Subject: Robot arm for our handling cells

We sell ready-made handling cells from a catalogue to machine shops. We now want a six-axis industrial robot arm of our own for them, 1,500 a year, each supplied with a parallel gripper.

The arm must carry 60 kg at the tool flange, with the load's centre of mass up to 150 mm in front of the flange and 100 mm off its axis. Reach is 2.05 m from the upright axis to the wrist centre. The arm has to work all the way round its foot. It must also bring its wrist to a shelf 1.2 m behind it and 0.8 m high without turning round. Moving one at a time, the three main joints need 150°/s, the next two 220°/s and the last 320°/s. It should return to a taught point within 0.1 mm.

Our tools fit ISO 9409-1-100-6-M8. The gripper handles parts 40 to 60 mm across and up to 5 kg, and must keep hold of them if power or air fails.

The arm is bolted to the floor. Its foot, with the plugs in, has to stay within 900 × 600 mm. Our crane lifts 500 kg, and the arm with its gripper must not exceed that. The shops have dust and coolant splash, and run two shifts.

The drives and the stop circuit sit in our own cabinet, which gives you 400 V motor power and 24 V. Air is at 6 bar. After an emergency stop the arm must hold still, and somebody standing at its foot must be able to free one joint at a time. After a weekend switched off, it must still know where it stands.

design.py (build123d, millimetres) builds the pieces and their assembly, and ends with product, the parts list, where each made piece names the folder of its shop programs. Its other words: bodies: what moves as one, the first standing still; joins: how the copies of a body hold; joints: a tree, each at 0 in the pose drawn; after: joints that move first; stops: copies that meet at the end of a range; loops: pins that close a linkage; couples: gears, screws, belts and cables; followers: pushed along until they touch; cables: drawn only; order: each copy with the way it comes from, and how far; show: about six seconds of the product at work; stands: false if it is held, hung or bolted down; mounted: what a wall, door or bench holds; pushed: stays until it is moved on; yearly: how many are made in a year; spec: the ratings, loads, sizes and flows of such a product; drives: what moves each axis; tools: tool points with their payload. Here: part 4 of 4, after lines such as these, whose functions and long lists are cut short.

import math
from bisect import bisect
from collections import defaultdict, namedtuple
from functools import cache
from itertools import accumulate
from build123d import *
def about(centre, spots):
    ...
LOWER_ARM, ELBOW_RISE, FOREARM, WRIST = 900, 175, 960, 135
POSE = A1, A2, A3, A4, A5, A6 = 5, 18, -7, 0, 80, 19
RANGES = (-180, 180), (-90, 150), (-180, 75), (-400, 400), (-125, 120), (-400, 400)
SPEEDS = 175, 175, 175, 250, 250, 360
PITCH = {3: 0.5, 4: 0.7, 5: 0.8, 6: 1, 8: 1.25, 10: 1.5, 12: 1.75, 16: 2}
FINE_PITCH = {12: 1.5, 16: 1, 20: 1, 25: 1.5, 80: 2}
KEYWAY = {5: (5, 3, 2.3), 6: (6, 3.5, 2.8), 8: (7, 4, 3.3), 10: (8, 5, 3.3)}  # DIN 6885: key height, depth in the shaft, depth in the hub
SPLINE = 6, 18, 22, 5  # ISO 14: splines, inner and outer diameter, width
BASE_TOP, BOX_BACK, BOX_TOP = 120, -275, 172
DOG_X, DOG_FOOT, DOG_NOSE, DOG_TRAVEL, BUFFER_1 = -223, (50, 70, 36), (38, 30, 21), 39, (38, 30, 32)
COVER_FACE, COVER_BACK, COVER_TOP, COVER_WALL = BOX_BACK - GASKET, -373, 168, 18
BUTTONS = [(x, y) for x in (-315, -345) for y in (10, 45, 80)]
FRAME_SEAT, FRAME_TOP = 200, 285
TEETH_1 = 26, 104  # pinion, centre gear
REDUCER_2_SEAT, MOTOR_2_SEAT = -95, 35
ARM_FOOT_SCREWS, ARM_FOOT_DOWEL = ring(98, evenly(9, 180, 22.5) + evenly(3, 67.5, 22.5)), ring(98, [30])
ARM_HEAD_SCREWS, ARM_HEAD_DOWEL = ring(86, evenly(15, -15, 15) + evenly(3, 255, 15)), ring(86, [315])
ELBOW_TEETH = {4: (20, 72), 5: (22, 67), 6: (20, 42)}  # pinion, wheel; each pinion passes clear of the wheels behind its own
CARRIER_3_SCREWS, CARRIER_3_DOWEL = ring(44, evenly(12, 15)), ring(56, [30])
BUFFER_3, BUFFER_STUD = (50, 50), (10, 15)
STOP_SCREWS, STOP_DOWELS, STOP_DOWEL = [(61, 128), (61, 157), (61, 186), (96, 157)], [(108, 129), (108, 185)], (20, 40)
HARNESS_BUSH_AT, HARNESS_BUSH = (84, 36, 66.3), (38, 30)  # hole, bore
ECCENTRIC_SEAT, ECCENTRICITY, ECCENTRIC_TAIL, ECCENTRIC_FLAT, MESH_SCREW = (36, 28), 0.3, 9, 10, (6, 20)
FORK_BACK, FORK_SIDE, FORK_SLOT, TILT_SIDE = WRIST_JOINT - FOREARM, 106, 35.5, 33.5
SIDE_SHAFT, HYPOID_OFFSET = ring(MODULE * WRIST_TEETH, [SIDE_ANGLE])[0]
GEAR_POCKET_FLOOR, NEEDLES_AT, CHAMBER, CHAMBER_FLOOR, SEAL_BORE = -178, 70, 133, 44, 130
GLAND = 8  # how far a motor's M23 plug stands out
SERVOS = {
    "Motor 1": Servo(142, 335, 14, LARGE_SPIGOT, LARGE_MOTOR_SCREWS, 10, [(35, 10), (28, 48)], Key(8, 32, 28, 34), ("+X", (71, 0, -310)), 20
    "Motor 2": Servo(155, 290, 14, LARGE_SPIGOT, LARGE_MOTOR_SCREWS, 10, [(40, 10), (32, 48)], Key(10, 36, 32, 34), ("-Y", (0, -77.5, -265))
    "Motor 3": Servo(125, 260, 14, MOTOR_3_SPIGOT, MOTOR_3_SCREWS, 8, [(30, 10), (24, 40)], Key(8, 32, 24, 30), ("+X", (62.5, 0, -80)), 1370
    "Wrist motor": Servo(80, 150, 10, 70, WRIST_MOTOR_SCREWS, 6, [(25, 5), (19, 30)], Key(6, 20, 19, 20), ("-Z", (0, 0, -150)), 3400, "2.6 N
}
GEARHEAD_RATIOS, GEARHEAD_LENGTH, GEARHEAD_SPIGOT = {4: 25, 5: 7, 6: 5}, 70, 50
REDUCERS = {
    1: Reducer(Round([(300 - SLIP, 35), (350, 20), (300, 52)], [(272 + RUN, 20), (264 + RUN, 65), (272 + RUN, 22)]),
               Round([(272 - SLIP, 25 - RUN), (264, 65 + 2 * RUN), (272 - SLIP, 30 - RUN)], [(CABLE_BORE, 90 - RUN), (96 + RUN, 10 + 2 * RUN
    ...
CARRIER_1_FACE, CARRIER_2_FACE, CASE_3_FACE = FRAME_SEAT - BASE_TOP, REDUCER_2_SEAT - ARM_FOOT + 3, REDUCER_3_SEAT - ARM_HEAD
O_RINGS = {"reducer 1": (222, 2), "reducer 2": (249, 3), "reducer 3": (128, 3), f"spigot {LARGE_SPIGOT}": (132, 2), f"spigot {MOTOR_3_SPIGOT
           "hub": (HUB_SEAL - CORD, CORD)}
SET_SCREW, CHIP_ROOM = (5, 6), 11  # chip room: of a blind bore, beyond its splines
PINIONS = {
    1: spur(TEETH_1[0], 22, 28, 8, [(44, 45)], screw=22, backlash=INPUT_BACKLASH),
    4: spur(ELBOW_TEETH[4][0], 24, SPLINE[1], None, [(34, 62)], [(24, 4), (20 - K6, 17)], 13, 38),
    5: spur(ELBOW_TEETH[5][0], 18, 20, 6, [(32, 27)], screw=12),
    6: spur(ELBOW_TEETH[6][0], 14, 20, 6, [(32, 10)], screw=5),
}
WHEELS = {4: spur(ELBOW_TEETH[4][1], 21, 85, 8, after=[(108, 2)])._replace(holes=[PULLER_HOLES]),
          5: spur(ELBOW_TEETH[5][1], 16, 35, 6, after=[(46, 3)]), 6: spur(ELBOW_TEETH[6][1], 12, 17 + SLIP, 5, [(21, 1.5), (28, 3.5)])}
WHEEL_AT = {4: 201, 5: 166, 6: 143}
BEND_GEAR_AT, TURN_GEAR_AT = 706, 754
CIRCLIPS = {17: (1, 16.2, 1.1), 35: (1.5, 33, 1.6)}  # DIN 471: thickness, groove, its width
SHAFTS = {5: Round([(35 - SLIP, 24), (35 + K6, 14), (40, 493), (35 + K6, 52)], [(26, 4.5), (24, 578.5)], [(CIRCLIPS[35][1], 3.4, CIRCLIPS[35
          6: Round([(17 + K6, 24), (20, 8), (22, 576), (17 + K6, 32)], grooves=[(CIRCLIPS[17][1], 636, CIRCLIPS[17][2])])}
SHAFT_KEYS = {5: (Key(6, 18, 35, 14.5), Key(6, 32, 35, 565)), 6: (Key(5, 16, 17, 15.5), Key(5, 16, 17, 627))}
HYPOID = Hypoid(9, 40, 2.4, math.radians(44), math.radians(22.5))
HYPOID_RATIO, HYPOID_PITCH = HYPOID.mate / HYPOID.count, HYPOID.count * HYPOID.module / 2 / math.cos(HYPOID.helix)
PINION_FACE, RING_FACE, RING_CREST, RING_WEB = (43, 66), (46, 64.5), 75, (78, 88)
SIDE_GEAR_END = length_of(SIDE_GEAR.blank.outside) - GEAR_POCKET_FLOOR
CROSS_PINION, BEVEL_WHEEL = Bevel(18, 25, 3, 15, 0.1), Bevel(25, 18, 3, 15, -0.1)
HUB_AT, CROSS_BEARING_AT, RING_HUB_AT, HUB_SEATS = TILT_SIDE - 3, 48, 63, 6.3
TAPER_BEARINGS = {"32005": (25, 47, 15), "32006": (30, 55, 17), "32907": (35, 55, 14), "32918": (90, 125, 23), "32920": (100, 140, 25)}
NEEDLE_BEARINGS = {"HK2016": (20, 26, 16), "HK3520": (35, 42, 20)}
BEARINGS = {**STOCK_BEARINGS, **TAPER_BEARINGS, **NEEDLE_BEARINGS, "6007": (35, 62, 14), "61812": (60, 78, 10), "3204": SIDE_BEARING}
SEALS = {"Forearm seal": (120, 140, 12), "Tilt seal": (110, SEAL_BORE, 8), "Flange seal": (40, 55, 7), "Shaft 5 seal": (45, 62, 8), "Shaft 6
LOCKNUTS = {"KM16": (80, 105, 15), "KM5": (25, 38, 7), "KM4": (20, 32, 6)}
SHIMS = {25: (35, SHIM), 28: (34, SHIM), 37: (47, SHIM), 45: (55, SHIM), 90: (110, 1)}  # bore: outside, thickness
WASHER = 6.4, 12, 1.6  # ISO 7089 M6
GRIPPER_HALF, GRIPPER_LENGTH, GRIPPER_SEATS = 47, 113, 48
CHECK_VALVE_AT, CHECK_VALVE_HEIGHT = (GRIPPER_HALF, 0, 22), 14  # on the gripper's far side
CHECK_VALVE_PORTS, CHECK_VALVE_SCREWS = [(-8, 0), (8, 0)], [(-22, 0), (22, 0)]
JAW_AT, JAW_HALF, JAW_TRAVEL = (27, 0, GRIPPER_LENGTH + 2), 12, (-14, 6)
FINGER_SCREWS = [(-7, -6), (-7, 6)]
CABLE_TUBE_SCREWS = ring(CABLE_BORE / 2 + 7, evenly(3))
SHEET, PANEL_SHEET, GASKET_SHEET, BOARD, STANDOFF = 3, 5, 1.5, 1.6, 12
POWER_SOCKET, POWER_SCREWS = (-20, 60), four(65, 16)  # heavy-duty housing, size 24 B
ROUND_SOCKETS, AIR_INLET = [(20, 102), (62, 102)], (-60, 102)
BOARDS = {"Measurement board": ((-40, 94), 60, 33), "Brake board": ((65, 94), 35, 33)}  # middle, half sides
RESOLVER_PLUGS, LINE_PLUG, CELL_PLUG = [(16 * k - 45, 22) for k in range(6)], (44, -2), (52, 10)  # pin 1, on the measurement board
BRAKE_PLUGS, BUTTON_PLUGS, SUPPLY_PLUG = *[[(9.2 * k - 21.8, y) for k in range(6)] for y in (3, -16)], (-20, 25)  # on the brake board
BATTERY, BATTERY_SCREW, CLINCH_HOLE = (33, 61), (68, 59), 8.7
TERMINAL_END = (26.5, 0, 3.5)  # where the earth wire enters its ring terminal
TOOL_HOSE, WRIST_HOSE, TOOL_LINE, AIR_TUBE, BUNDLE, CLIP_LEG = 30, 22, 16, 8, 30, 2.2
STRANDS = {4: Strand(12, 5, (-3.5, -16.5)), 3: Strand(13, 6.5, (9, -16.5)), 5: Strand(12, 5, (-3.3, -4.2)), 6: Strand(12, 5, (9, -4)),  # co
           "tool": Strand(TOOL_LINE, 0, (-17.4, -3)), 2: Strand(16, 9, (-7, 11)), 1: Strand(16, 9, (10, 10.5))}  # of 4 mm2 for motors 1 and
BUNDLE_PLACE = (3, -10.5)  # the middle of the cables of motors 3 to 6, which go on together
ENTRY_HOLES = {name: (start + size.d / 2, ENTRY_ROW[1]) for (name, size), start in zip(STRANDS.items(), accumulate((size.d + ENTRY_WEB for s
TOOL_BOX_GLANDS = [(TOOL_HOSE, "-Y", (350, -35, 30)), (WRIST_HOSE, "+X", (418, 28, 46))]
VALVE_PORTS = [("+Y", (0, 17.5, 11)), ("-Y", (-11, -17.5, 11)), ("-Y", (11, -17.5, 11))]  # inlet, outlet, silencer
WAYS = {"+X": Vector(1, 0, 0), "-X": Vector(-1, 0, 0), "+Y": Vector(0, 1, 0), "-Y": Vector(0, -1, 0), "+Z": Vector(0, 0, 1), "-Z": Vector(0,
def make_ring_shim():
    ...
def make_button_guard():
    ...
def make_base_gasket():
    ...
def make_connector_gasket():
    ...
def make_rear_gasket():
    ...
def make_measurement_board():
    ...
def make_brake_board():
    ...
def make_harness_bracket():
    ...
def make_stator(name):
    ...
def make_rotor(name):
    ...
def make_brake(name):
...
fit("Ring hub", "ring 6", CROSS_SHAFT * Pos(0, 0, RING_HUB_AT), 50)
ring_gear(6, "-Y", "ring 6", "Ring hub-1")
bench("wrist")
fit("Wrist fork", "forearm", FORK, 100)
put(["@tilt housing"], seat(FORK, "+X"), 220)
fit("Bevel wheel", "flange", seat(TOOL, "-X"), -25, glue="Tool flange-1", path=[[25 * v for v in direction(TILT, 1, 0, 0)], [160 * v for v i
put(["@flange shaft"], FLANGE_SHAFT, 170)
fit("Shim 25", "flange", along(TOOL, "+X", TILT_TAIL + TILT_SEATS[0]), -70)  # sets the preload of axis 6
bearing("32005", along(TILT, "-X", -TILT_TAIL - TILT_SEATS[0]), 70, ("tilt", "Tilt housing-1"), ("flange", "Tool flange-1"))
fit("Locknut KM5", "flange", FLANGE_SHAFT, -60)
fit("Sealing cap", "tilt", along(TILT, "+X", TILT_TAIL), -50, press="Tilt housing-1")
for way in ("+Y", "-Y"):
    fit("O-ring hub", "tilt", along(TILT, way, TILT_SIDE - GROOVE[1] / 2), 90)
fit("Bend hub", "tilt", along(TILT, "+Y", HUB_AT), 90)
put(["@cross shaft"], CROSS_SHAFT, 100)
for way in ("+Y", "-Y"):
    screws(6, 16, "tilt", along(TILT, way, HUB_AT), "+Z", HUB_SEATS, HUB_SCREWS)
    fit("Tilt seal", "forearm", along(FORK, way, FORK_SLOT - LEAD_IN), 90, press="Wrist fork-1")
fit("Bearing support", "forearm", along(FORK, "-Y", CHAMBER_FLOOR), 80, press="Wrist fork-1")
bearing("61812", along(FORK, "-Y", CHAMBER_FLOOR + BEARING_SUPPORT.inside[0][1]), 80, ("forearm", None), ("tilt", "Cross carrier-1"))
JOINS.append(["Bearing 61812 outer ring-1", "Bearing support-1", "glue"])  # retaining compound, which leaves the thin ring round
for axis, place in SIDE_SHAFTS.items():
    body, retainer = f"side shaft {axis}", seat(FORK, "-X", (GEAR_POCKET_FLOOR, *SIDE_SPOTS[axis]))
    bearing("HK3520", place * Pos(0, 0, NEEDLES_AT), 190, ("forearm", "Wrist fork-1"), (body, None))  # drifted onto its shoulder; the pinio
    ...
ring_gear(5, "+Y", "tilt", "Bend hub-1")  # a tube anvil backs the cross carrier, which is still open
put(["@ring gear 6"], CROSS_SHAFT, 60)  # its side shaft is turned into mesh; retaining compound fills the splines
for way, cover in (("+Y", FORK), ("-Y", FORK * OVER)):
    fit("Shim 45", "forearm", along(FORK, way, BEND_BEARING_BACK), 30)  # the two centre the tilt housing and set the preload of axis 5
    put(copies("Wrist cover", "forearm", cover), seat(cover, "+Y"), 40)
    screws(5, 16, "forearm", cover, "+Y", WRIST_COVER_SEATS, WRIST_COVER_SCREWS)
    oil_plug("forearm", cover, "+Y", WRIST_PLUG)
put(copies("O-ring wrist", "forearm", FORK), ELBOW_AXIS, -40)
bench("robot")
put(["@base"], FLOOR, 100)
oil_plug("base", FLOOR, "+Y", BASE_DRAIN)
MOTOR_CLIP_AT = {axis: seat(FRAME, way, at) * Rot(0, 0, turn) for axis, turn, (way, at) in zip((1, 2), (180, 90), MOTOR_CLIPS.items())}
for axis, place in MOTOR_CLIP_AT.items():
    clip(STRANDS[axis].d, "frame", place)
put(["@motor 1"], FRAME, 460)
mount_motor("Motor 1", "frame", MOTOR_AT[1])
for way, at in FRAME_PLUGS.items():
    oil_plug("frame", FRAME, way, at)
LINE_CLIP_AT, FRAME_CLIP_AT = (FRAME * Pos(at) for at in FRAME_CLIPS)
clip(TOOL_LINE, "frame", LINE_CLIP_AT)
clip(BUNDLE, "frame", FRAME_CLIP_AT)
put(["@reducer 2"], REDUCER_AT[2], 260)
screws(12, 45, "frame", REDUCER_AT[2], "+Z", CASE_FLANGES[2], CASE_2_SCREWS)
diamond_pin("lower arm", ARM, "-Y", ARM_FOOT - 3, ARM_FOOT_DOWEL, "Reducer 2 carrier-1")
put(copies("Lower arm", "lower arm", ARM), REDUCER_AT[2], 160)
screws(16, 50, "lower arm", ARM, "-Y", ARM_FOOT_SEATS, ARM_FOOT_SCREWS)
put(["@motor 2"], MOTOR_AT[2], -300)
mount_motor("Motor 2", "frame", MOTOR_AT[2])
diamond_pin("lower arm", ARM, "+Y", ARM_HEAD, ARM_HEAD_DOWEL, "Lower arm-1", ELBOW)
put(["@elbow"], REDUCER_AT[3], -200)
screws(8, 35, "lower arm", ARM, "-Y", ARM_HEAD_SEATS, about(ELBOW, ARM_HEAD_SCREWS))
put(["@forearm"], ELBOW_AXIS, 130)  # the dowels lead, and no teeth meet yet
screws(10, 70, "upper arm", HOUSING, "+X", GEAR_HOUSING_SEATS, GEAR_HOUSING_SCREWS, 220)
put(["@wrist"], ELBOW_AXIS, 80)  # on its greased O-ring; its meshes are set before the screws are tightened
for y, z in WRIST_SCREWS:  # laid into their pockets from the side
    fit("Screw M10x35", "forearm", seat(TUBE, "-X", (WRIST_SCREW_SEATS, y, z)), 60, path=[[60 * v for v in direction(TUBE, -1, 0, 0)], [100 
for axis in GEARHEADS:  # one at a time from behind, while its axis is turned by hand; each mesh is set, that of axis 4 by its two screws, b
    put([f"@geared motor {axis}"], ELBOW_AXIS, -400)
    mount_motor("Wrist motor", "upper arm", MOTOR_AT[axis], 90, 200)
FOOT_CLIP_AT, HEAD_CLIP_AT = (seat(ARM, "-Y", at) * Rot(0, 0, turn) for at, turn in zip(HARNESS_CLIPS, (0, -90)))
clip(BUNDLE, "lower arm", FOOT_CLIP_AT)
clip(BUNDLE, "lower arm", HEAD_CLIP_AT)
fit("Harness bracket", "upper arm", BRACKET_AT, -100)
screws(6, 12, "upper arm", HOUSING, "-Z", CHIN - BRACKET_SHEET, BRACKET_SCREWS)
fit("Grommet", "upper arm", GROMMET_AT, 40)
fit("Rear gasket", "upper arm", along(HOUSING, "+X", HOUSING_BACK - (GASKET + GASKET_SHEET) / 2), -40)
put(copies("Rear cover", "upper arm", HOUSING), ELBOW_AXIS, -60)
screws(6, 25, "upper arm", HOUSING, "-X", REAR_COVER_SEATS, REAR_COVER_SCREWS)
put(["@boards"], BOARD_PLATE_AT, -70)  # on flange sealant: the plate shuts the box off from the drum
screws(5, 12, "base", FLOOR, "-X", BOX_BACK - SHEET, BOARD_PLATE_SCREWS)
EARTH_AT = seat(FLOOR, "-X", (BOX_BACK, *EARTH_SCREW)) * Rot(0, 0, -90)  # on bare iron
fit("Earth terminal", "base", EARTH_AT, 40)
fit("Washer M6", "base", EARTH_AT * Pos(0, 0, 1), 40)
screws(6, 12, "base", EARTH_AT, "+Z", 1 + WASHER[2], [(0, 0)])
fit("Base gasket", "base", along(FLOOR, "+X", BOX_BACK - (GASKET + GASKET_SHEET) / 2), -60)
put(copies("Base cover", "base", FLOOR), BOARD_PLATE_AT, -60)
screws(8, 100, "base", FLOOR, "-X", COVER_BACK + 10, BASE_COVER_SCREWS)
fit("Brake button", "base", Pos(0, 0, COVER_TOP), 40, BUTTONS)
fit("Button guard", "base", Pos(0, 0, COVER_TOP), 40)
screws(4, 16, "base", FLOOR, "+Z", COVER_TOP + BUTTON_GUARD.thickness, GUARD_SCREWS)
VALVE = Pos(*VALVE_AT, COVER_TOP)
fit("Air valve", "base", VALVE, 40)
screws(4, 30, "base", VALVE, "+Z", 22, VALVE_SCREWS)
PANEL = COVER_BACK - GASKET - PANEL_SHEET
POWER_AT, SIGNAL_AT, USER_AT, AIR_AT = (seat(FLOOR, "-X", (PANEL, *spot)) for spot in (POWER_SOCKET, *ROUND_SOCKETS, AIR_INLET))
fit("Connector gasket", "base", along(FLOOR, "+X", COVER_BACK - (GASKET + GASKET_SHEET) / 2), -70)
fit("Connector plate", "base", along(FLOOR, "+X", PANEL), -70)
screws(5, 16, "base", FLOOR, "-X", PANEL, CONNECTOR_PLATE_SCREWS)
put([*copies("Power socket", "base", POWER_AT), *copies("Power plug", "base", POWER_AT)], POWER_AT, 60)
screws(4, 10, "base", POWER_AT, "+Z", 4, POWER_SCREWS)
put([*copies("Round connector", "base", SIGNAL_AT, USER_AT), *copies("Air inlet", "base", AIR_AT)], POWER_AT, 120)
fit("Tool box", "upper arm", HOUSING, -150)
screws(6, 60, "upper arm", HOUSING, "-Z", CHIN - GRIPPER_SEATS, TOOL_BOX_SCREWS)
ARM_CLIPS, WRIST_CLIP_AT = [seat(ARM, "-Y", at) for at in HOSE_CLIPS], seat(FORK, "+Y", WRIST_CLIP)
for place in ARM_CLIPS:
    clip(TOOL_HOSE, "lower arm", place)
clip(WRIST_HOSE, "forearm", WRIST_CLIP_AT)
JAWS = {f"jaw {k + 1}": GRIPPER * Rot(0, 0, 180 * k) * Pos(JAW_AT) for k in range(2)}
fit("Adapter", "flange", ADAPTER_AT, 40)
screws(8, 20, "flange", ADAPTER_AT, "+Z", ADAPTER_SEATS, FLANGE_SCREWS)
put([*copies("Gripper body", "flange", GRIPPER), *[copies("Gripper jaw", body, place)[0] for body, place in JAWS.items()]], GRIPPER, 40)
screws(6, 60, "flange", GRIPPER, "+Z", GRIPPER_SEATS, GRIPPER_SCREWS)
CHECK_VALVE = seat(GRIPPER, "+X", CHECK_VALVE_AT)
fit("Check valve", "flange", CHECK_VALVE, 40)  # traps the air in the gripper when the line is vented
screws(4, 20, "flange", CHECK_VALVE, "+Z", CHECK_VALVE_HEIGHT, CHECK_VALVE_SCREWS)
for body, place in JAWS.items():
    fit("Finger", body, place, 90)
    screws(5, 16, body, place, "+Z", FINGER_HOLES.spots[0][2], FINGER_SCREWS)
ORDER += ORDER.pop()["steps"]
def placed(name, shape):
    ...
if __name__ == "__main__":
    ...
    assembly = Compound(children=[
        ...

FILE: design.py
        *placed("Ring shim", make_ring_shim()),  # Ring shim
        *placed("Button guard", make_button_guard()),  # Button guard
        *placed("Harness bracket", make_harness_bracket()),  # Harness bracket
        *placed("Base gasket", make_base_gasket()),  # Base gasket
        *placed("Connector gasket", make_connector_gasket()),  # Connector gasket
        *placed("Rear gasket", make_rear_gasket()),  # Rear gasket
        *placed("Measurement board", make_measurement_board()),  # Measurement board
        *placed("Brake board", make_brake_board()),  # Brake board
        *placed("Motor 1 stator", make_stator("Motor 1")),  # Motor 1 stator
        *placed("Motor 1 rotor", make_rotor("Motor 1")),  # Motor 1 rotor
        *placed("Motor 1 brake", make_brake("Motor 1")),  # Motor 1 brake
        *placed("Motor 1 resolver", make_resolver("Motor 1")),  # Motor 1 resolver
        *placed("Motor 2 stator", make_stator("Motor 2")),  # Motor 2 stator
        *placed("Motor 2 rotor", make_rotor("Motor 2")),  # Motor 2 rotor
        *placed("Motor 2 brake", make_brake("Motor 2")),  # Motor 2 brake
        *placed("Motor 2 resolver", make_resolver("Motor 2")),  # Motor 2 resolver
        *placed("Motor 3 stator", make_stator("Motor 3")),  # Motor 3 stator
        *placed("Motor 3 rotor", make_rotor("Motor 3")),  # Motor 3 rotor
        *placed("Motor 3 brake", make_brake("Motor 3")),  # Motor 3 brake
        *placed("Motor 3 resolver", make_resolver("Motor 3")),  # Motor 3 resolver
        *placed("Wrist motor stator", make_stator("Wrist motor")),  # Wrist motor stator
        *placed("Wrist motor rotor", make_rotor("Wrist motor")),  # Wrist motor rotor
        *placed("Wrist motor brake", make_brake("Wrist motor")),  # Wrist motor brake
        *placed("Wrist motor resolver", make_resolver("Wrist motor")),  # Wrist motor resolver
        *placed("Reducer 1 case", make_reducer_case(1)),  # Reducer 1 case
        *placed("Reducer 1 carrier", make_reducer_carrier(1)),  # Reducer 1 carrier
        *placed("Reducer 1 input", make_reducer_input(1)),  # Reducer 1 input
        *placed("Reducer 2 case", make_reducer_case(2)),  # Reducer 2 case
        *placed("Reducer 2 carrier", make_reducer_carrier(2)),  # Reducer 2 carrier
        *placed("Reducer 2 input", make_reducer_input(2)),  # Reducer 2 input
        *placed("Reducer 3 case", make_reducer_case(3)),  # Reducer 3 case
        *placed("Reducer 3 carrier", make_reducer_carrier(3)),  # Reducer 3 carrier
        *placed("Reducer 3 input", make_reducer_input(3)),  # Reducer 3 input
        *placed("Gearhead 4 case", make_gearhead_case()),  # Gearhead 4 case
        *placed("Gearhead 4 input", make_gearhead_input()),  # Gearhead 4 input
        *placed("Gearhead 4 output", make_gearhead_output(4)),  # Gearhead 4 output
        *placed("Gearhead 5 case", make_gearhead_case()),  # Gearhead 5 case
        *placed("Gearhead 5 input", make_gearhead_input()),  # Gearhead 5 input
        *placed("Gearhead 5 output", make_gearhead_output(5)),  # Gearhead 5 output
        *placed("Gearhead 6 case", make_gearhead_case()),  # Gearhead 6 case
        *placed("Gearhead 6 input", make_gearhead_input()),  # Gearhead 6 input
        *placed("Gearhead 6 output", make_gearhead_output(6)),  # Gearhead 6 output
        *placed("Hypoid ring", make_hypoid_ring()),  # Hypoid ring
        *placed("Hypoid pinion", make_hypoid_pinion()),  # Hypoid pinion
        *placed("Left hypoid ring", make_left_hypoid_ring()),  # Left hypoid ring
        *placed("Left hypoid pinion", make_left_hypoid_pinion()),  # Left hypoid pinion
        *placed("Cross pinion", make_cross_pinion()),  # Cross pinion
        *placed("Bevel wheel", make_bevel_wheel()),  # Bevel wheel
        *placed("Gripper body", make_gripper_body()),  # Gripper body
        *placed("Gripper jaw", make_gripper_jaw()),  # Gripper jaw
        *placed("Check valve", make_check_valve()),  # Check valve
        *placed("Tool box", make_tool_box()),  # Tool box
        *placed("Air valve", make_air_valve()),  # Air valve
        *placed("Power socket", make_power_socket()),  # Power socket
        *placed("Power plug", make_power_plug()),  # Power plug
        *placed("Round connector", make_round_connector()),  # Round connector
        *placed("Air inlet", make_air_inlet()),  # Air inlet
        *placed("Brake button", make_brake_button()),  # Brake button
        *placed("Battery", make_battery()),  # Battery
        *placed("Damper 1", make_block_buffer()),  # Damper 1
        *placed("Damper 2", make_damper_sleeve()),  # Damper 2
        *placed("Damper 3", make_stud_buffer()),  # Damper 3
        *placed("Bearing 6903 outer ring", make_outer_ring("6903")),  # Bearing 6903 outer ring
        *placed("Bearing 6903 inner ring", make_inner_ring("6903")),  # Bearing 6903 inner ring
        *placed("Bearing 6003 outer ring", make_outer_ring("6003")),  # Bearing 6003 outer ring
        *placed("Bearing 6003 inner ring", make_inner_ring("6003")),  # Bearing 6003 inner ring
        *placed("Bearing 6007 outer ring", make_outer_ring("6007")),  # Bearing 6007 outer ring
        *placed("Bearing 6007 inner ring", make_inner_ring("6007")),  # Bearing 6007 inner ring
        *placed("Bearing 61812 outer ring", make_outer_ring("61812")),  # Bearing 61812 outer ring
        *placed("Bearing 61812 inner ring", make_inner_ring("61812")),  # Bearing 61812 inner ring
        *placed("Bearing 3204 outer ring", make_outer_ring("3204")),  # Bearing 3204 outer ring
        *placed("Bearing 3204 inner ring", make_inner_ring("3204")),  # Bearing 3204 inner ring
        *placed("Bearing HK2016 outer ring", make_outer_ring("HK2016")),  # Bearing HK2016 outer ring
        *placed("Bearing HK2016 inner ring", make_inner_ring("HK2016")),  # Bearing HK2016 inner ring
        *placed("Bearing HK3520 outer ring", make_outer_ring("HK3520")),  # Bearing HK3520 outer ring
        *placed("Bearing HK3520 inner ring", make_inner_ring("HK3520")),  # Bearing HK3520 inner ring
        *placed("Bearing 32005 outer ring", make_outer_ring("32005")),  # Bearing 32005 outer ring
        *placed("Bearing 32005 inner ring", make_inner_ring("32005")),  # Bearing 32005 inner ring
        *placed("Bearing 32006 outer ring", make_outer_ring("32006")),  # Bearing 32006 outer ring
        *placed("Bearing 32006 inner ring", make_inner_ring("32006")),  # Bearing 32006 inner ring
        *placed("Bearing 32907 outer ring", make_outer_ring("32907")),  # Bearing 32907 outer ring
        *placed("Bearing 32907 inner ring", make_inner_ring("32907")),  # Bearing 32907 inner ring
        *placed("Bearing 32918 outer ring", make_outer_ring("32918")),  # Bearing 32918 outer ring
        *placed("Bearing 32918 inner ring", make_inner_ring("32918")),  # Bearing 32918 inner ring
        *placed("Bearing 32920 outer ring", make_outer_ring("32920")),  # Bearing 32920 outer ring
        *placed("Bearing 32920 inner ring", make_inner_ring("32920")),  # Bearing 32920 inner ring
        *placed("Forearm seal", make_lip_seal("Forearm seal")),  # Forearm seal
        *placed("Tilt seal", make_lip_seal("Tilt seal")),  # Tilt seal
        *placed("Flange seal", make_lip_seal("Flange seal")),  # Flange seal
        *placed("Shaft 5 seal", make_lip_seal("Shaft 5 seal")),  # Shaft 5 seal
        *placed("Shaft 6 seal", make_lip_seal("Shaft 6 seal")),  # Shaft 6 seal
        *placed("O-ring reducer 1", make_o_ring(*O_RINGS["reducer 1"])),  # O-ring reducer 1
        *placed("O-ring reducer 2", make_o_ring(*O_RINGS["reducer 2"])),  # O-ring reducer 2
        *placed("O-ring reducer 3", make_o_ring(*O_RINGS["reducer 3"])),  # O-ring reducer 3
        *placed("O-ring spigot 130", make_o_ring(*O_RINGS["spigot 130"])),  # O-ring spigot 130
        *placed("O-ring spigot 110", make_o_ring(*O_RINGS["spigot 110"])),  # O-ring spigot 110
        *placed("O-ring tube", make_o_ring(*O_RINGS["tube"])),  # O-ring tube
        *placed("O-ring gearhead", make_o_ring(*O_RINGS["gearhead"])),  # O-ring gearhead
        *placed("O-ring hub", make_o_ring(*O_RINGS["hub"])),  # O-ring hub
        *placed("O-ring wrist", make_wrist_o_ring()),  # O-ring wrist
        *placed("Locknut KM16", make_locknut("KM16")),  # Locknut KM16
        *placed("Locknut KM5", make_locknut("KM5")),  # Locknut KM5
        *placed("Locknut KM4", make_locknut("KM4")),  # Locknut KM4
        *placed("Circlip 17", make_circlip(17)),  # Circlip 17
        *placed("Circlip 35", make_circlip(35)),  # Circlip 35
        *placed("Key 5x16", make_key(5, 16)),  # Key 5x16
        *placed("Key 6x18", make_key(6, 18)),  # Key 6x18
        *placed("Key 6x20", make_key(6, 20)),  # Key 6x20
        *placed("Key 6x32", make_key(6, 32)),  # Key 6x32
        *placed("Key 6x45", make_key(6, 45)),  # Key 6x45
        *placed("Key 8x18", make_key(8, 18)),  # Key 8x18
        *placed("Key 8x32", make_key(8, 32)),  # Key 8x32
        *placed("Key 8x45", make_key(8, 45)),  # Key 8x45
        *placed("Key 10x36", make_key(10, 36)),  # Key 10x36
        *placed("Shim 25", make_shim(25)),  # Shim 25
        *placed("Shim 28", make_shim(28)),  # Shim 28
        *placed("Shim 37", make_shim(37)),  # Shim 37
        *placed("Shim 45", make_shim(45)),  # Shim 45
        *placed("Shim 90", make_shim(90)),  # Shim 90
        *placed("Washer M6", make_washer(*WASHER)),  # Washer M6
        *placed("P-clip 16", make_clip(16)),  # P-clip 16
        *placed("P-clip 22", make_clip(22)),  # P-clip 22
        *placed("P-clip 30", make_clip(30)),  # P-clip 30
        *placed("P-clip 33", make_clip(33)),  # P-clip 33
        *placed("Dowel 8x18", make_dowel(8, 18)),  # Dowel 8x18
        *placed("Dowel 8x40", make_dowel(8, 40)),  # Dowel 8x40
        *placed("Stop dowel", make_dowel(*STOP_DOWEL)),  # Stop dowel
        *placed("Diamond pin", make_diamond_pin()),  # Diamond pin
        *placed("Sealing cap", make_sealing_cap()),  # Sealing cap
        *placed("Grommet", make_grommet()),  # Grommet
        *placed("Harness bush", make_harness_bush()),  # Harness bush
        *placed("Tube bush", make_tube_bush()),  # Tube bush
        *placed("Earth terminal", make_earth_terminal()),  # Earth terminal
        *placed("Clinch nut", make_clinch_nut()),  # Clinch nut
        *placed("Cable entry", make_cable_entry()),  # Cable entry
        *placed("Oil plug", make_oil_plug()),  # Oil plug
        *placed("Standoff", make_standoff()),  # Standoff
        *placed("Set screw", make_set_screw(*SET_SCREW)),  # Set screw
        *placed("Mesh screw", make_set_screw(*MESH_SCREW)),  # Mesh screw
        *placed("Screw M3x8", make_screw(3, 8)),  # Screw M3x8
        *placed("Screw M4x10", make_screw(4, 10)),  # Screw M4x10
        *placed("Screw M4x16", make_screw(4, 16)),  # Screw M4x16
        *placed("Screw M4x20", make_screw(4, 20)),  # Screw M4x20
        *placed("Screw M4x30", make_screw(4, 30)),  # Screw M4x30
        *placed("Screw M5x12", make_screw(5, 12)),  # Screw M5x12
        *placed("Screw M5x16", make_screw(5, 16)),  # Screw M5x16
        *placed("Screw M6x12", make_screw(6, 12)),  # Screw M6x12
        *placed("Screw M6x16", make_screw(6, 16)),  # Screw M6x16
        *placed("Screw M6x20", make_screw(6, 20)),  # Screw M6x20
        *placed("Screw M6x25", make_screw(6, 25)),  # Screw M6x25
        *placed("Screw M6x60", make_screw(6, 60)),  # Screw M6x60
        *placed("Screw M6x90", make_screw(6, 90)),  # Screw M6x90
        *placed("Screw M8x20", make_screw(8, 20)),  # Screw M8x20
        *placed("Screw M8x30", make_screw(8, 30)),  # Screw M8x30
        *placed("Screw M8x35", make_screw(8, 35)),  # Screw M8x35
        *placed("Screw M8x50", make_screw(8, 50)),  # Screw M8x50
        *placed("Screw M8x100", make_screw(8, 100)),  # Screw M8x100
        *placed("Screw M10x30", make_screw(10, 30)),  # Screw M10x30
        *placed("Screw M10x35", make_screw(10, 35)),  # Screw M10x35
        *placed("Screw M10x70", make_screw(10, 70)),  # Screw M10x70
        *placed("Screw M12x35", make_screw(12, 35)),  # Screw M12x35
        *placed("Screw M12x40", make_screw(12, 40)),  # Screw M12x40
        *placed("Screw M12x45", make_screw(12, 45)),  # Screw M12x45
        *placed("Screw M12x50", make_screw(12, 50)),  # Screw M12x50
        *placed("Screw M12x140", make_screw(12, 140)),  # Screw M12x140
        *placed("Screw M16x50", make_screw(16, 50)),  # Screw M16x50
    ])

# ================================================================ Product

IRON, CAST_ALUMINIUM, ALUMINIUM = "ductile iron", "aluminium A356", "aluminium 6061-T6"  # the A356 comes from the foundry aged to T6
GEAR_STEEL, SHAFT_STEEL, TOUGH_STEEL, MILD_STEEL, SHEET_STEEL, NBR = "case-hardening steel 16MnCr5", "alloy steel 42CrMo4", "structural steel S355", "mild steel S235", "steel DC01", "rubber NBR"
ORANGE, BLACK, STEEL, ZINC, RUBBER = "#c63c12 paint", "black paint", "ground steel", "zinc steel", "black rubber"


def made(material, finish, *names):
    return {name: {"folder": name.lower().replace(" ", "_"), "material": material, "finish": finish} for name in names}


def bought(name, grams, finish=STEEL, material="steel", **words):
    return {"bought": name, "material": material, "finish": finish, "grams": round(grams), **words}


def threads(d, start, end, spots=((0, 0),), male=False, pitches=PITCH):
    return [{"male": male, "d": d, "pitch": pitches[d], "from": [*spot, start], "to": [*spot, end]} for spot in spots]


def motor_pieces(name, size):
    sold = f"AC servo motor {size.side} mm square, 400 V, {size.rating}, with 24 V spring brake and resolver"
    return {f"{name} {part}": bought(sold, share * size.grams, finish) for part, share, finish in (("stator", 0.67, ORANGE), ("rotor", 0.23, STEEL), ("brake", 0.09, "blackened steel"), ("resolver", 0.01, "copper"))}


def reducer_pieces(axis, size):
    sold = f"cycloidal reducer, {max(size.case.outside)[0]} mm, ratio {size.ratio}, with main bearings and lip seal"
    tapped = {(1, "carrier"): threads(6, size.starts[1], size.starts[1] + 14, CABLE_TUBE_SCREWS), (2, "carrier"): threads(16, CARRIER_2_FACE, CARRIER_2_FACE - 29, ARM_FOOT_SCREWS),
              (3, "carrier"): threads(12, 0, 23, CARRIER_3_SCREWS), (3, "case"): threads(8, CASE_3_FACE, CASE_3_FACE - 20, ARM_HEAD_SCREWS)}
    return {f"Reducer {axis} {part}": bought(sold, grams, STEEL if part == "input" else BLACK if axis == 2 else ORANGE, threads=tapped.get((axis, part), []))
            for part, grams in zip(("case", "carrier", "input"), size.grams)}


def bearing_pieces(name, size):
    bore, outside, width = size
    kind = "taper roller" if name in TAPER_BEARINGS else "drawn cup needle" if name in NEEDLE_BEARINGS else {"6007": "C3 sealed deep groove ball", "61812": "thin section ball", "3204": "double row angular contact ball"}.get(name)
    return {f"Bearing {name} {side} ring": bought(f"{name} {kind} bearing, bore {bore}, outside {outside}, width {width}", (outside ** 2 - bore ** 2) * width * fill) if kind else {"bought": f"BEARING {name}"}
            for side, fill in zip(("outer", "inner"), (0.0015, 0.003) if name in TAPER_BEARINGS else (0.0025, 0.0018))}


def hinge(name, carrier, body, place, span=None):
    return {"name": name, "type": "hinge", "on": carrier, "moves": body, "at": point(place), "axis": direction(place), **({"range": span} if span else {})}

def couple(follower, driver, ratio, *between, **words):
    return {"follows": follower, "drive": driver, "ratio": ratio, "between": [name if "-" in name else name + "-1" for name in between], **words}


def via(body, link, at, way):
    return [body, point(link, *at), direction(link, *way)]


def cable(d, *through, finish=RUBBER):
    return {"d": d, "finish": finish, "through": list(through)}


def motor_plug(axis):
    way, at = SERVOS.get(f"Motor {axis}", SERVOS["Wrist motor"]).gland
    return via("frame" if axis < 3 else "upper arm", seat(MOTOR_AT[axis], way, at), (0, 0, GLAND), (0, 0, -1))


def board_plug(name, spot):
    return via("base", BOARD_AT[name], (*spot, BOARD), (0, 0, -1))


def strand(route, axis):
    """One cable of the bundle, beside its middle line from the cable tube on."""
    u, v = (own - middle for own, middle in zip(STRANDS[axis].place, BUNDLE_PLACE))
    out, side, last = [], Vector(direction(FRAME, *FORTH)), Vector(UP)
    for body, at, way in route:
        ahead = Vector(way)
        side -= (last + ahead) * (side.dot(ahead) / (1 + last.dot(ahead)))
        out.append([body, [round(c, 2) for c in Vector(at) + side * u + ahead.cross(side) * v], way])
        last = ahead
    return out


def route(body, link, *spots):
    return [via(body, link, at, way) for at, way in spots]


def service_loop(x, side):
    """Spare length in the base's box, so that its cover and its connector plate can be drawn back 150 mm."""
    return route("base", FLOOR, ((x, side * 76, 36), (0, side, 0)), ((x, side * 114, 74), UP), ((x, side * 76, 112), (0, -side, 0)))


def jacket_end(name):
    return via("base", FLOOR, (JACKET_ENDS, *ENTRY_HOLES[name]), BACK)


def riser(name):
    """From the base's box along the floor and up the cable tube, where it twists with axis 1."""
    x, y = STRANDS[name].place
    return [*reverse(jacket_end(name)), *route("base", FLOOR, ((BOX_BACK + 10, *ENTRY_HOLES[name]), FORTH), ((-68, y, 19 - x), FORTH), ((x, y, 87), UP)), via("frame", FRAME, (x, y, 283), UP)]


def socket_pin(spot, beside=0, depth=14):
    return via("base", FLOOR, (PANEL + depth, spot[0] + beside, spot[1]), BACK)


def reverse(*spots):
    return [[body, at, [-v for v in way]] for body, at, way in spots[::-1]]


FORTH, BACK, FAR, NEAR, UP, DOWN = (tuple(way) for way in WAYS.values())
GREY_HOSE, BLUE_HOSE = "#55565a plastic", "#7f95d6 plastic"
JACKET_ENDS = BOX_BACK - 15
HARNESS = [*route("frame", FRAME, ((2, -57.5, 330), NEAR), ((1, -93, 314.4), (0, -1, -1.08))), via("frame", FRAME_CLIP_AT, clip_eye(BUNDLE), NEAR),
           *route("frame", FRAME, ((18, -230, 304), (0.5, -1, 0.15)), ((130, -302, 385), (0.7, -0.1, 1))), via("lower arm", FOOT_CLIP_AT, clip_eye(BUNDLE), FAR),  # the slack of axis 2
           *route("lower arm", ARM, ((14, -250, 95), (0, 1, 0.55)), ((14, -206, 155), UP), ((10, -180, 450), (0, 0.06, 1)), ((-30, -160, 760), UP), ((-10, -199, 816), (0.7, -1, 0.25))),
           via("lower arm", HEAD_CLIP_AT, clip_eye(BUNDLE), FAR), via("lower arm", ARM, (190, -305, 885), (1, 0.15, 0.9)),  # the slack of axis 3
           *route("upper arm", HOUSING, ((254, -50, 28), FAR), ((254, -20, 28), FAR))]
WRIST_HARNESS = [*HARNESS, *route("upper arm", HOUSING, ((196, 36, 20), BACK), ((133, 36, 20), BACK), ((83, 36, 70), UP), ((26, 26, 126), (-1, -0.15, 0.1)), ((-88, 0, 140), BACK))]
MOTOR_LEADS = {  # from the cable tube: the bundle, and from there on
    1: ([], [via("frame", MOTOR_CLIP_AT[1], clip_eye(STRANDS[1].d), FAR), via("frame", FRAME, (3, 4, 540), UP)]),
    2: ([], [via("frame", FRAME, (21, 56, 336), (0.8, 1, 0.05)), via("frame", MOTOR_CLIP_AT[2], clip_eye(STRANDS[2].d), NEAR), *route("frame", FRAME, ((175, 130, 340), FAR), ((175, 246, 355), FAR))]),
    3: (HARNESS, route("upper arm", HOUSING, ((222, 56, -4), (-0.8, 1, -0.2)), ((150, 100, -4), BACK))),
    4: (WRIST_HARNESS, route("upper arm", HOUSING, ((-135, 46, 141), FAR))),
    5: (WRIST_HARNESS, route("upper arm", HOUSING, ((-144, 39, 183), (0, 0.6, 0.8)))),
    6: (WRIST_HARNESS, route("upper arm", HOUSING, ((-138, -4, 190), UP))),
}
LOOP_PLACES = {4: -310, 5: -315, 6: -305, 3: -321, 2: -329, 1: -338}  # the x of each power bundle's service loop
HOSE_EYES = [via("lower arm", place, clip_eye(TOOL_HOSE), FAR) for place in ARM_CLIPS]
HOSE_FOOT = via("lower arm", ARM, (-22, -277, 105), (0.2, 0, 1))
HOSE_IN, HOSE_OUT = (via("upper arm", seat(HOUSING, way, at), (0, 0, 14), (0, 0, side)) for (_, way, at), side in zip(TOOL_BOX_GLANDS, (-1, 1)))
HOSE_END = via("forearm", WRIST_CLIP_AT * Pos(clip_eye(WRIST_HOSE)), (0, -14, 0), NEAR)
VALVE_IN, VALVE_OUT, _ = (via("base", seat(VALVE, way, at), (0, 0, 14), UP) for way, at in VALVE_PORTS)
CABLES = [
    *[cable(STRANDS[axis].d, *riser(axis), *strand(bundle, axis), *onward, motor_plug(axis)) for axis, (bundle, onward) in MOTOR_LEADS.items()],
    # In the base's box each cable parts: its power cores to the connector, its resolver and brake pairs to the boards
    *[cable(STRANDS[axis].power, jacket_end(axis), *service_loop(x, -1)[axis in (3, 4):], socket_pin(POWER_SOCKET, 48 - 12 * axis)) for axis, x in LOOP_PLACES.items()],
    *[cable(4, jacket_end(axis), via("base", BOARD_AT["Measurement board"], (x / 2, 38, 28), (x / 40, -1, 0)), board_plug("Measurement board", (x, y))) for axis, (x, y) in enumerate(RESOLVER_PLUGS, 1)],
    *[cable(3, jacket_end(axis), via("base", FLOOR, (-322, 12, 72), (0, 1, 0.5)), board_plug("Brake board", spot)) for axis, spot in enumerate(BRAKE_PLUGS, 1)],
    # Brake supply, serial line, buttons, battery, earth
    cable(3, *reverse(*service_loop(-330, 1), socket_pin(POWER_SOCKET, 48)), board_plug("Brake board", SUPPLY_PLUG)),
    cable(5, *reverse(*service_loop(-336, 1), socket_pin(ROUND_SOCKETS[0], depth=12)), board_plug("Measurement board", LINE_PLUG)),
    *[cable(2.5, via("base", FLOOR, (x, y, COVER_TOP - 26), DOWN), *route("base", FLOOR, ((-348, y, 60), DOWN), ((-324, y + 8, 60), UP)), board_plug("Brake board", spot))
      for (x, y), spot in zip(sorted(BUTTONS, key=lambda at: at[1]), BUTTON_PLUGS)],
    cable(3, via("base", BATTERY_AT, (0, 0, -BATTERY[1] / 2), DOWN), via("base", FLOOR, (-308, 22, 62), UP), board_plug("Measurement board", CELL_PLUG)),
    cable(4.5, *reverse(socket_pin(POWER_SOCKET, -48)), *route("base", FLOOR, ((-340, -30, 66), (0, 1, 0.4)), ((-335, -4, 102), UP), ((-325, -45, 134), NEAR), ((-305, -112, 104), (1, -0.7, -0.3))),
          via("base", EARTH_AT, TERMINAL_END, BACK), finish="#9acd32 plastic"),
    # To the tool: air tube and signal cores in one jacket, then in hoses
    *[cable(d, jacket_end("tool"), *service_loop(x, side), socket_pin(spot, depth=12), finish=finish) for d, x, side, spot, finish in ((6, -348, -1, ROUND_SOCKETS[1], RUBBER), (AIR_TUBE, -343, 1, AIR_INLET, BLUE_HOSE))],
    cable(TOOL_LINE, *riser("tool"), *route("frame", FRAME, ((-27, -50, 331), (-0.2, -1, 0)), ((-39, -89, 311.4), (-0.45, -1, -1.35))), via("frame", LINE_CLIP_AT, clip_eye(TOOL_LINE), NEAR),
          *route("frame", FRAME, ((-42, -262, 338), (0.5, -0.6, 0.6))), via("lower arm", ARM, (-45, -267, -10), (0.15, -0.1, 1)), HOSE_FOOT),
    cable(TOOL_HOSE, HOSE_FOOT, *HOSE_EYES, *route("lower arm", ARM, ((12, -262, 822), (0.6, -0.5, 1)), ((170, -320, 945), (1, 0.1, 0.45))), HOSE_IN),
    cable(WRIST_HOSE, HOSE_OUT, *route("upper arm", HOUSING, ((522, 70, -15), (0.3, 0.1, -1)), ((735, 100, -278), (1, 0.05, 0.15))), via("forearm", WRIST_CLIP_AT * Pos(clip_eye(WRIST_HOSE)), (0, 40, 0), NEAR), HOSE_END, finish=GREY_HOSE),
    *[cable(5, HOSE_END, *route("forearm", FORK, ((-130, 140, 55 + 8 * k), FORTH), ((60 + 20 * k, 175, -75), DOWN)), via("flange", CHECK_VALVE, (*port, CHECK_VALVE_HEIGHT + 12), DOWN)) for k, port in enumerate(CHECK_VALVE_PORTS)],
    # On the floor, toward the cabinet and the air main
    *[cable(d, via("base", place, (0, 0, length), UP), *route("base", FLOOR, ((-640, y, d / 2), BACK), ((-760, y, d / 2), BACK)), finish=GREY_HOSE)
      for d, place, length, y in ((25, POWER_AT, 98, -20), (12, SIGNAL_AT, 68, 10), (12, USER_AT, 68, 30))],
    cable(6, via("base", VALVE, (-84, -30, 11), BACK), *route("base", FLOOR, ((-530, -100, 95), (-0.6, 0, -1)), ((-640, -75, 3), BACK), ((-760, -62, 3), BACK))),
    cable(AIR_TUBE, VALVE_IN, *route("base", FLOOR, ((-365, -8, 188), BACK), ((-520, -70, 100), (-0.6, -0.2, -1)), ((-640, -55, 4), BACK), ((-760, -45, 4), BACK)), finish=BLUE_HOSE),
    cable(AIR_TUBE, VALVE_OUT, *route("base", FLOOR, ((-375, -215, 110), (-0.3, 0, -1)), ((-440, -150, 50), (-0.4, 1, 0)), ((-462, -100, 92), (0.2, 0.8, 0.5))), via("base", AIR_AT, (0, 0, 20), DOWN), finish=BLUE_HOSE),
]

AXIS_NAMES = [f"axis {k}" for k in range(1, 7)]
LINKS = "base", "frame", "lower arm", "upper arm", "forearm", "tilt", "flange"
AXES = REDUCER_AT[1], along(ARM, "+Y", REDUCER_2_SEAT), along(HOUSING, "+Y", -75), ELBOW_AXIS * Pos(0, 0, 285), seat(FORK, "+Y"), seat(TILT, "+X")
TORQUES = (1600, 4000), (3600, 7800), (1500, 3500), (200, 450), (200, 400), (105, 200)  # rated and peak, N m at the joint
GRIPPER_SOLD = "pneumatic parallel gripper with double-acting air cylinder, 94 mm square, 20 mm a jaw, 500 N at 6 bar"

product = {
    "name": "Six-axis industrial robot arm, 60 kg, 2.05 m",
    "yearly": 1500,
    "pieces": {
        **made(IRON, ORANGE, "Base", "Frame", "Lower arm", "Forearm tube", "Tilt housing"),
        **made(CAST_ALUMINIUM, ORANGE, "Arm housing", "Gear housing", "Rear cover", "Wrist fork", "Wrist cover"),
        **made(CAST_ALUMINIUM, BLACK, "Base cover"),
        **made(ALUMINIUM, ORANGE, "Motor plate"),
        **made(ALUMINIUM, "aluminium", "Bearing support"),
        **made(ALUMINIUM, "dark grey anodised aluminium", "Adapter", "Finger"),
        **made(ALUMINIUM, BLACK, "Button guard"),
        **made(GEAR_STEEL, STEEL, *[f"Pinion {axis}" for axis in PINIONS], *[f"Wheel {axis}" for axis in WHEELS], "Bend gear", "Turn gear", "Side gear"),
        **made(SHAFT_STEEL, STEEL, "Shaft 5", "Shaft 6", "Bend hub", "Cross carrier", "Ring hub", "Tool flange", "Eccentric bush", "Clamp ring"),
        **made(SHAFT_STEEL, ZINC, "Stop dog"),
        **made(TOUGH_STEEL, ZINC, "Stop pin"),
        **made(TOUGH_STEEL, ORANGE, "Dog strap"),
        **made(SHAFT_STEEL, ORANGE, "Damper pin", "Stop block"),
        **made(MILD_STEEL, ZINC, "Cable tube", "Connector plate", "Bearing retainer"),
        **made(MILD_STEEL, ORANGE, "Zero post"),
        **made(SHEET_STEEL, ZINC, "Board plate"),
        **made(SHEET_STEEL, "steel", "Ring shim"),
        **made(SHEET_STEEL, BLACK, "Harness bracket"),
        **made(NBR, RUBBER, "Base gasket", "Connector gasket", "Rear gasket"),
        **made("FR4", "green plastic", *BOARDS),
        **{piece: entry for describe, sizes in ((motor_pieces, SERVOS), (reducer_pieces, REDUCERS), (bearing_pieces, BEARINGS)) for name, size in sizes.items() for piece, entry in describe(name, size).items()},
        **{f"Gearhead {axis} {part}": bought(f"planetary gearbox, 80 mm square, ratio {ratio}, low backlash", grams, finish)
           for axis, ratio in GEARHEAD_RATIOS.items() for part, grams, finish in (("case", 1900, "blackened steel"), ("input", 230, STEEL), ("output", 370, STEEL))},
        **{f"{name} ring": bought(f"{name.lower()} ring gear, module {HYPOID.module}, {HYPOID.mate} teeth, offset {HYPOID_OFFSET:.1f}, case-hardened and lapped", 900) for name in HYPOIDS.values()},
        **{f"{name} pinion": bought(f"{name.lower()} pinion shaft, module {HYPOID.module}, {HYPOID.count} teeth, case-hardened and lapped", 820,
                                    threads=threads(20, SIDE_GEAR_END - 2, SIDE_GEAR_END + 7, male=True, pitches=FINE_PITCH)) for name in HYPOIDS.values()},
        "Cross pinion": bought(f"bevel pinion shaft, module {CROSS_PINION.module}, {CROSS_PINION.count} teeth, splined, case-hardened and lapped", 370),
        "Bevel wheel": bought(f"bevel gear, module {BEVEL_WHEEL.module}, {BEVEL_WHEEL.count} teeth, case-hardened and lapped", 470),
        "Gripper body": bought(GRIPPER_SOLD, 2800, "#2b2b28 paint", "aluminium", threads=[{"male": False, "d": 4, "pitch": PITCH[4], "from": [GRIPPER_HALF, *spot], "to": [GRIPPER_HALF - 9, *spot]}
                                                                                         for spot in about(CHECK_VALVE_AT[1:], CHECK_VALVE_SCREWS)]),
        "Check valve": bought("pneumatic double pilot-operated check valve, flange-ported, with O-rings and push-in fittings", 60, "#2b2b28 paint", "aluminium"),
        "Gripper jaw": bought(GRIPPER_SOLD, 100, "blackened steel", threads=threads(5, 0, -10, FINGER_SCREWS)),
        "Tool box": bought("valve and sensor box IP65, with one bistable 5/2 valve 24 V 3 W", 1400, "black plastic", "PA6"),
        "Air valve": bought("pneumatic solenoid valve 3/2, G1/4, 24 V DC 3 W, with push-in fittings and silencer", 260, "aluminium", "aluminium"),
        **{name: bought("heavy-duty modular connector size 24 B with seal and earth contact, 500 V, 9 contacts of 40 A and 12 of 16 A", 380, "grey paint", "aluminium") for name in ("Power socket", "Power plug")},
        "Round connector": bought("circular connector, 12 pins, 60 V 4 A, panel socket M16x1 with its plug", 90, "nickel", "brass", threads=threads(16, 0, -12, male=True, pitches=FINE_PITCH)),
        "Air inlet": bought("push-in bulkhead fitting 8 mm, M16x1", 25, "nickel", "brass", threads=threads(16, 0, -12, male=True, pitches=FINE_PITCH)),
        "Brake button": bought("sealed momentary push button M16x1, 24 V 3 A", 15, "stainless steel", threads=threads(16, 0, -14, male=True, pitches=FINE_PITCH)),
        "Battery": bought("lithium thionyl chloride primary cell, size D, 3.6 V 17 Ah, with fuse, leads and plug", 100, "white plastic"),
        "Damper 1": bought("polyurethane rubber buffer block {} x {} x {}, 95 Shore A".format(*BUFFER_1), 44, RUBBER, "rubber"),
        "Damper 2": bought("polyurethane rubber buffer sleeve 76 x 56 x 45, 95 Shore A", 110, RUBBER, "rubber"),
        "Damper 3": bought("polyurethane rubber buffer 50 x 50, 95 Shore A, on a steel plate with stud M10 x 15", 160, RUBBER, "rubber", threads=threads(BUFFER_STUD[0], 0, -BUFFER_STUD[1], male=True)),
        "Stop dowel": bought("hardened dowel pin {} x {}, ISO 8734".format(*STOP_DOWEL), 97),
        "Diamond pin": bought("hardened diamond locating pin without shoulder, 8 x 18, press-fit shank p6, head 7.95", 6),
        "Earth terminal": bought("insulated earthing ring lug for an M6 screw and 4 mm2", 2, "tin", "copper"),

        **{name: {"bought": name.replace(kind, standard)} for name in PLACES for kind, standard in (("Screw", "ISO4762"), ("Dowel", "ISO2338"), ("Washer", "ISO7089")) if name.startswith(kind)},
        **{f"Shim {bore}": bought(f"precision shim washer {bore} x {outside} x {thick}", (outside ** 2 - bore ** 2) * thick * 0.006) for bore, (outside, thick) in SHIMS.items()},
        "Clinch nut": {"bought": "CLINCH M6"},
        "Set screw": {"bought": "ISO4026 M{}x{}".format(*SET_SCREW)},
        "Mesh screw": {"bought": "ISO4026 M{}x{}".format(*MESH_SCREW)},
        "Standoff": {"bought": f"STANDOFF M3x{STANDOFF}"},
        "Oil plug": bought("oil plug M12x1.5 with collar and captive seal, DIN 908", 14, ZINC, threads=threads(12, 0, -12, male=True, pitches=FINE_PITCH)),
        **{f"Key {width}x{length}": bought(f"DIN 6885 A parallel key {width} x {KEYWAY[width][0]} x {length}", width * width * length / 135) for width, length in ((5, 16), (6, 18), (6, 20), (6, 32), (6, 45), (8, 18), (8, 32), (8, 45), (10, 36))},
        **{f"Circlip {d}": bought(f"retaining ring for a {d} mm shaft, {thick} thick, DIN 471 circlip", d * thick / 22, "blackened spring steel", "spring steel", flexible=True) for d, (thick, _, _) in CIRCLIPS.items()},
        **{f"Locknut {name}": bought(f"self-locking bearing locknut {name}, M{bore}x{FINE_PITCH[bore]}", (outside ** 2 - bore ** 2) * width * 0.006, "blackened steel", threads=threads(bore, 0, width, pitches=FINE_PITCH))
           for name, (bore, outside, width) in LOCKNUTS.items()},
        **{name: bought(f"DIN 3760 A lip seal {shaft} x {bore} x {width}, nbr", bore * width / 16, RUBBER, "rubber") for name, (shaft, bore, width) in SEALS.items()},
        "Sealing cap": bought("sealing end cap 47 x 4, nbr", 12, RUBBER, "rubber"),
        **{f"O-ring {name}": {"bought": f"ORING {bore}x{cord}"} for name, (bore, cord) in O_RINGS.items()},
        "O-ring wrist": bought("O-ring 165 x 2, nbr 70, laid round the gear pockets", 2, RUBBER, "rubber"),
        "Cable entry": bought("split rubber grommet for seven cables, cut-out 82 x 26", 25, RUBBER, "rubber", flexible=True),
        "Grommet": bought("open rubber grommet, groove 40 x 2, bore 32", 6, RUBBER, "rubber", flexible=True),
        "Harness bush": bought("split rubber grommet, push-in, for a {} mm hole, bore {}".format(*HARNESS_BUSH), 4, RUBBER, "rubber"),
        "Tube bush": bought("push-in nylon end bush with ribbed shank, for a conduit of 60 mm bore", 18, "black plastic", "PA6"),
        **{f"P-clip {d}": bought(f"P-clip {d} mm, long leg, band 15 wide, rubber-lined steel, M6", 0.7 * d, "blackened steel") for d in (TOOL_LINE, WRIST_HOSE, TOOL_HOSE, BATTERY[0])},
    },
    "bodies": BODIES,
    "joins": JOINS,
    # The ranges are the bare robot's; with this tool's hoses on, the controller keeps axes 4 and 6 within half a turn each way
    "joints": [
        *[hinge(name, LINKS[k], LINKS[k + 1], AXES[k], [end - POSE[k] for end in RANGES[k]]) | {"after": {other: 0 for other in AXIS_NAMES if other != name}}  # none has to move first: the other drives only hold still
          for k, name in enumerate(AXIS_NAMES)],
        *[hinge(body, carrier, body, place) for body, carrier, place in (
            ("centre gear", "frame", Pos(0, 0, FRAME_SEAT)),
            *[(f"rotor {axis}", "frame" if axis < 3 else "upper arm", place) for axis, place in MOTOR_AT.items()],
            *[(f"pinion {axis}", "upper arm", place) for axis, place in GEARHEADS.items()],
            *[(f"wheel {axis}", "upper arm", ELBOW_AXIS * Pos(0, 0, WHEEL_AT[axis])) for axis in SHAFTS],
            *[(f"shaft {axis}", "forearm", ELBOW_AXIS * Pos(0, 0, BEND_GEAR_AT)) for axis in SHAFTS],
            *[(f"side shaft {axis}", "forearm", place * Pos(0, 0, -GEAR_POCKET_FLOOR) * OVER) for axis, place in SIDE_SHAFTS.items()],
            ("ring 6", "forearm", along(FORK, "+Y", -FORK_SIDE)),
            ("cross shaft", "tilt", along(FORK, "+Y", -RING_HUB_AT)))],
        {"name": "dog", "type": "slide", "on": "base", "moves": "dog", "at": point(DOG_AT, 0, 0, DOG_FOOT[2] / 2), "axis": FAR, "range": [-DOG_TRAVEL, DOG_TRAVEL]},
        *[{"name": body, "type": "slide", "on": "flange", "moves": body, "at": point(place), "axis": direction(place, 1, 0, 0), "range": JAW_TRAVEL} for body, place in JAWS.items()],
    ],
    "stops": [
        *[{"joint": "dog", "at": side * DOG_TRAVEL, "between": ["Stop dog-1", f"Damper 1-{k}"]} for k, side in ((1, -1), (2, 1))],
        *[{"joint": body, "at": end, "between": [f"Gripper jaw-{body[-1]}", "Gripper body-1"]} for body in JAWS for end in JAW_TRAVEL],
    ],
    "followers": [{"joint": "dog", "between": ["Stop dog-1", "Stop pin-1"], "pushed": True}],
    # The wrist's drives pass through axes 4 and 5. These loops are no pins: a bonded key or spline makes one rigid part of each wheel and its shaft
    "loops": [{"between": [wheel, shaft], "at": point(place, d / 2, 0, z), "axis": direction(place)}
              for wheel, shaft, place, (*_, d, z) in (("wheel 5", "shaft 5", SHAFT_5, SHAFT_KEYS[5][0]), ("wheel 6", "shaft 6", SHAFT_6, SHAFT_KEYS[6][0]), ("ring 6", "cross shaft", CROSS_SHAFT, (SPLINE[1], RING_WEB[0])))],
    "couples": [
        couple("centre gear", "axis 1", REDUCERS[1].ratio, "Reducer 1 input", "Reducer 1 carrier", unit=True),
        couple("rotor 1", "centre gear", TEETH_1[1] / TEETH_1[0], "Pinion 1", "Reducer 1 input"),
        couple("rotor 2", "axis 2", -REDUCERS[2].ratio, "Reducer 2 input", "Reducer 2 carrier", unit=True),
        couple("rotor 3", "axis 3", -REDUCERS[3].ratio, "Reducer 3 input", "Reducer 3 carrier", unit=True),
        couple("side shaft 5", "axis 5", HYPOID_RATIO, "Hypoid pinion", "Hypoid ring"),
        couple("cross shaft", "axis 6", -BEVEL_WHEEL.count / BEVEL_WHEEL.mate, "Cross pinion", "Bevel wheel"),
        couple("side shaft 6", "ring 6", -HYPOID_RATIO, "Left hypoid pinion", "Left hypoid ring"),
        couple("shaft 5", "side shaft 5", -1, "Bend gear", "Side gear-1"),
        couple("shaft 6", "side shaft 6", -1, "Turn gear", "Side gear-2"),
        *[couple(f"pinion {axis}", f"wheel {axis}" if axis in SHAFTS else "axis 4", -wheel / teeth, f"Pinion {axis}", f"Wheel {axis}") for axis, (teeth, wheel) in ELBOW_TEETH.items()],
        *[couple(f"rotor {axis}", f"pinion {axis}", ratio, f"Gearhead {axis} input", f"Gearhead {axis} output", unit=True) for axis, ratio in GEARHEAD_RATIOS.items()],
    ],
    # Motor 6 turns with axis 4 as well as with axis 5, and one piston moves both jaws
    "drives": [
        *[{"joint": f"axis {k}", "by": [f"Motor {k} {part}-1" if k < 4 else f"Wrist motor {part}-{k - 3}" for part in ("stator", "rotor")], "rated": rated, "peak": peak, "speed": speed, "brake": True,
           **({"with": f"axis {k - 1}"} if k > 4 else {})} for k, ((rated, peak), speed) in enumerate(zip(TORQUES, SPEEDS), 1)],
        *[{"joint": body, "by": ["Gripper body-1", f"Gripper jaw-{body[-1]}"], "rated": 500, "peak": 650, "speed": 100} for body in JAWS],
    ],
    "tools": [{"on": "Tool flange-1", "at": point(TOOL, WRIST, 0, 0), "payload_kg": 60}],
    # Rails, all fused in the cabinet, whose two-channel stop circuit opens the drives' contactors and the brakes' release line:
    #   six inverters, 3 x 400 V: motors 1 to 6 take 11, 20, 9, 2.5, 2.5 and 2.5 A, and up to 2.5 times that for a second; power connector, one hybrid cable a motor
    #     with cores of 4, 4, 1.5, 0.75, 0.75 and 0.75 mm2 (90 C, made to twist 360 degrees a metre); each is gripped in the base's entry and clipped to the frame
    #   earth: power connector, a 4 mm2 wire to its own screw in the base, and a core to each motor's case
    #   24 V, 5 A: power connector, brake board, a pair in each hybrid cable. It stays live after a stop, so that the six guarded buttons release the brakes by hand
    #   24 V, 0.2 A and the serial line: first round connector, measurement board, three screened pairs in each hybrid cable to the resolver; without the 24 V the cell pulses them and the turns are counted on
    #   24 V, 0.5 A and 6 bar for the tool: second round connector and air inlet, tool hose, valve box, wrist hose, check valve, gripper; the valve on the base, on a lead of its own, shuts and vents the line
    "cables": CABLES,
    "order": ORDER,
    "show": [{"move": dict(zip(AXIS_NAMES, angles)) | {jaw: grip for jaw in JAWS}, "seconds": seconds} for angles, grip, seconds in (
        ((0, 0, 0, 0, 0, -19), 6, 0.3), ((0, 4, 3, 0, -8, -19), 6, 0.5), ((0, 4, 3, 0, -8, -19), -14, 0.3), ((0, -25, 10, 0, 14, -19), -14, 0.7), ((-70, 25, -30, 0, 4, 160), -14, 1.1),
        ((-70, 25, -45, 110, -20, 160), -14, 0.9), ((0, 0, 0, 0, -1, -19), -14, 1.3), ((0, 4, 3, 0, -8, -19), -14, 0.5), ((0, 4, 3, 0, -8, -19), 6, 0.3), ((0, 0, 0, 0, 0, 0), 0, 0.5))],
    "stands": False,
    "mounted": ["Base-1"],
    "spec": {"grams": 437000 + 7000, "volts": 400, "mates": [["Tool flange-1", "PCD 100"]]},
}
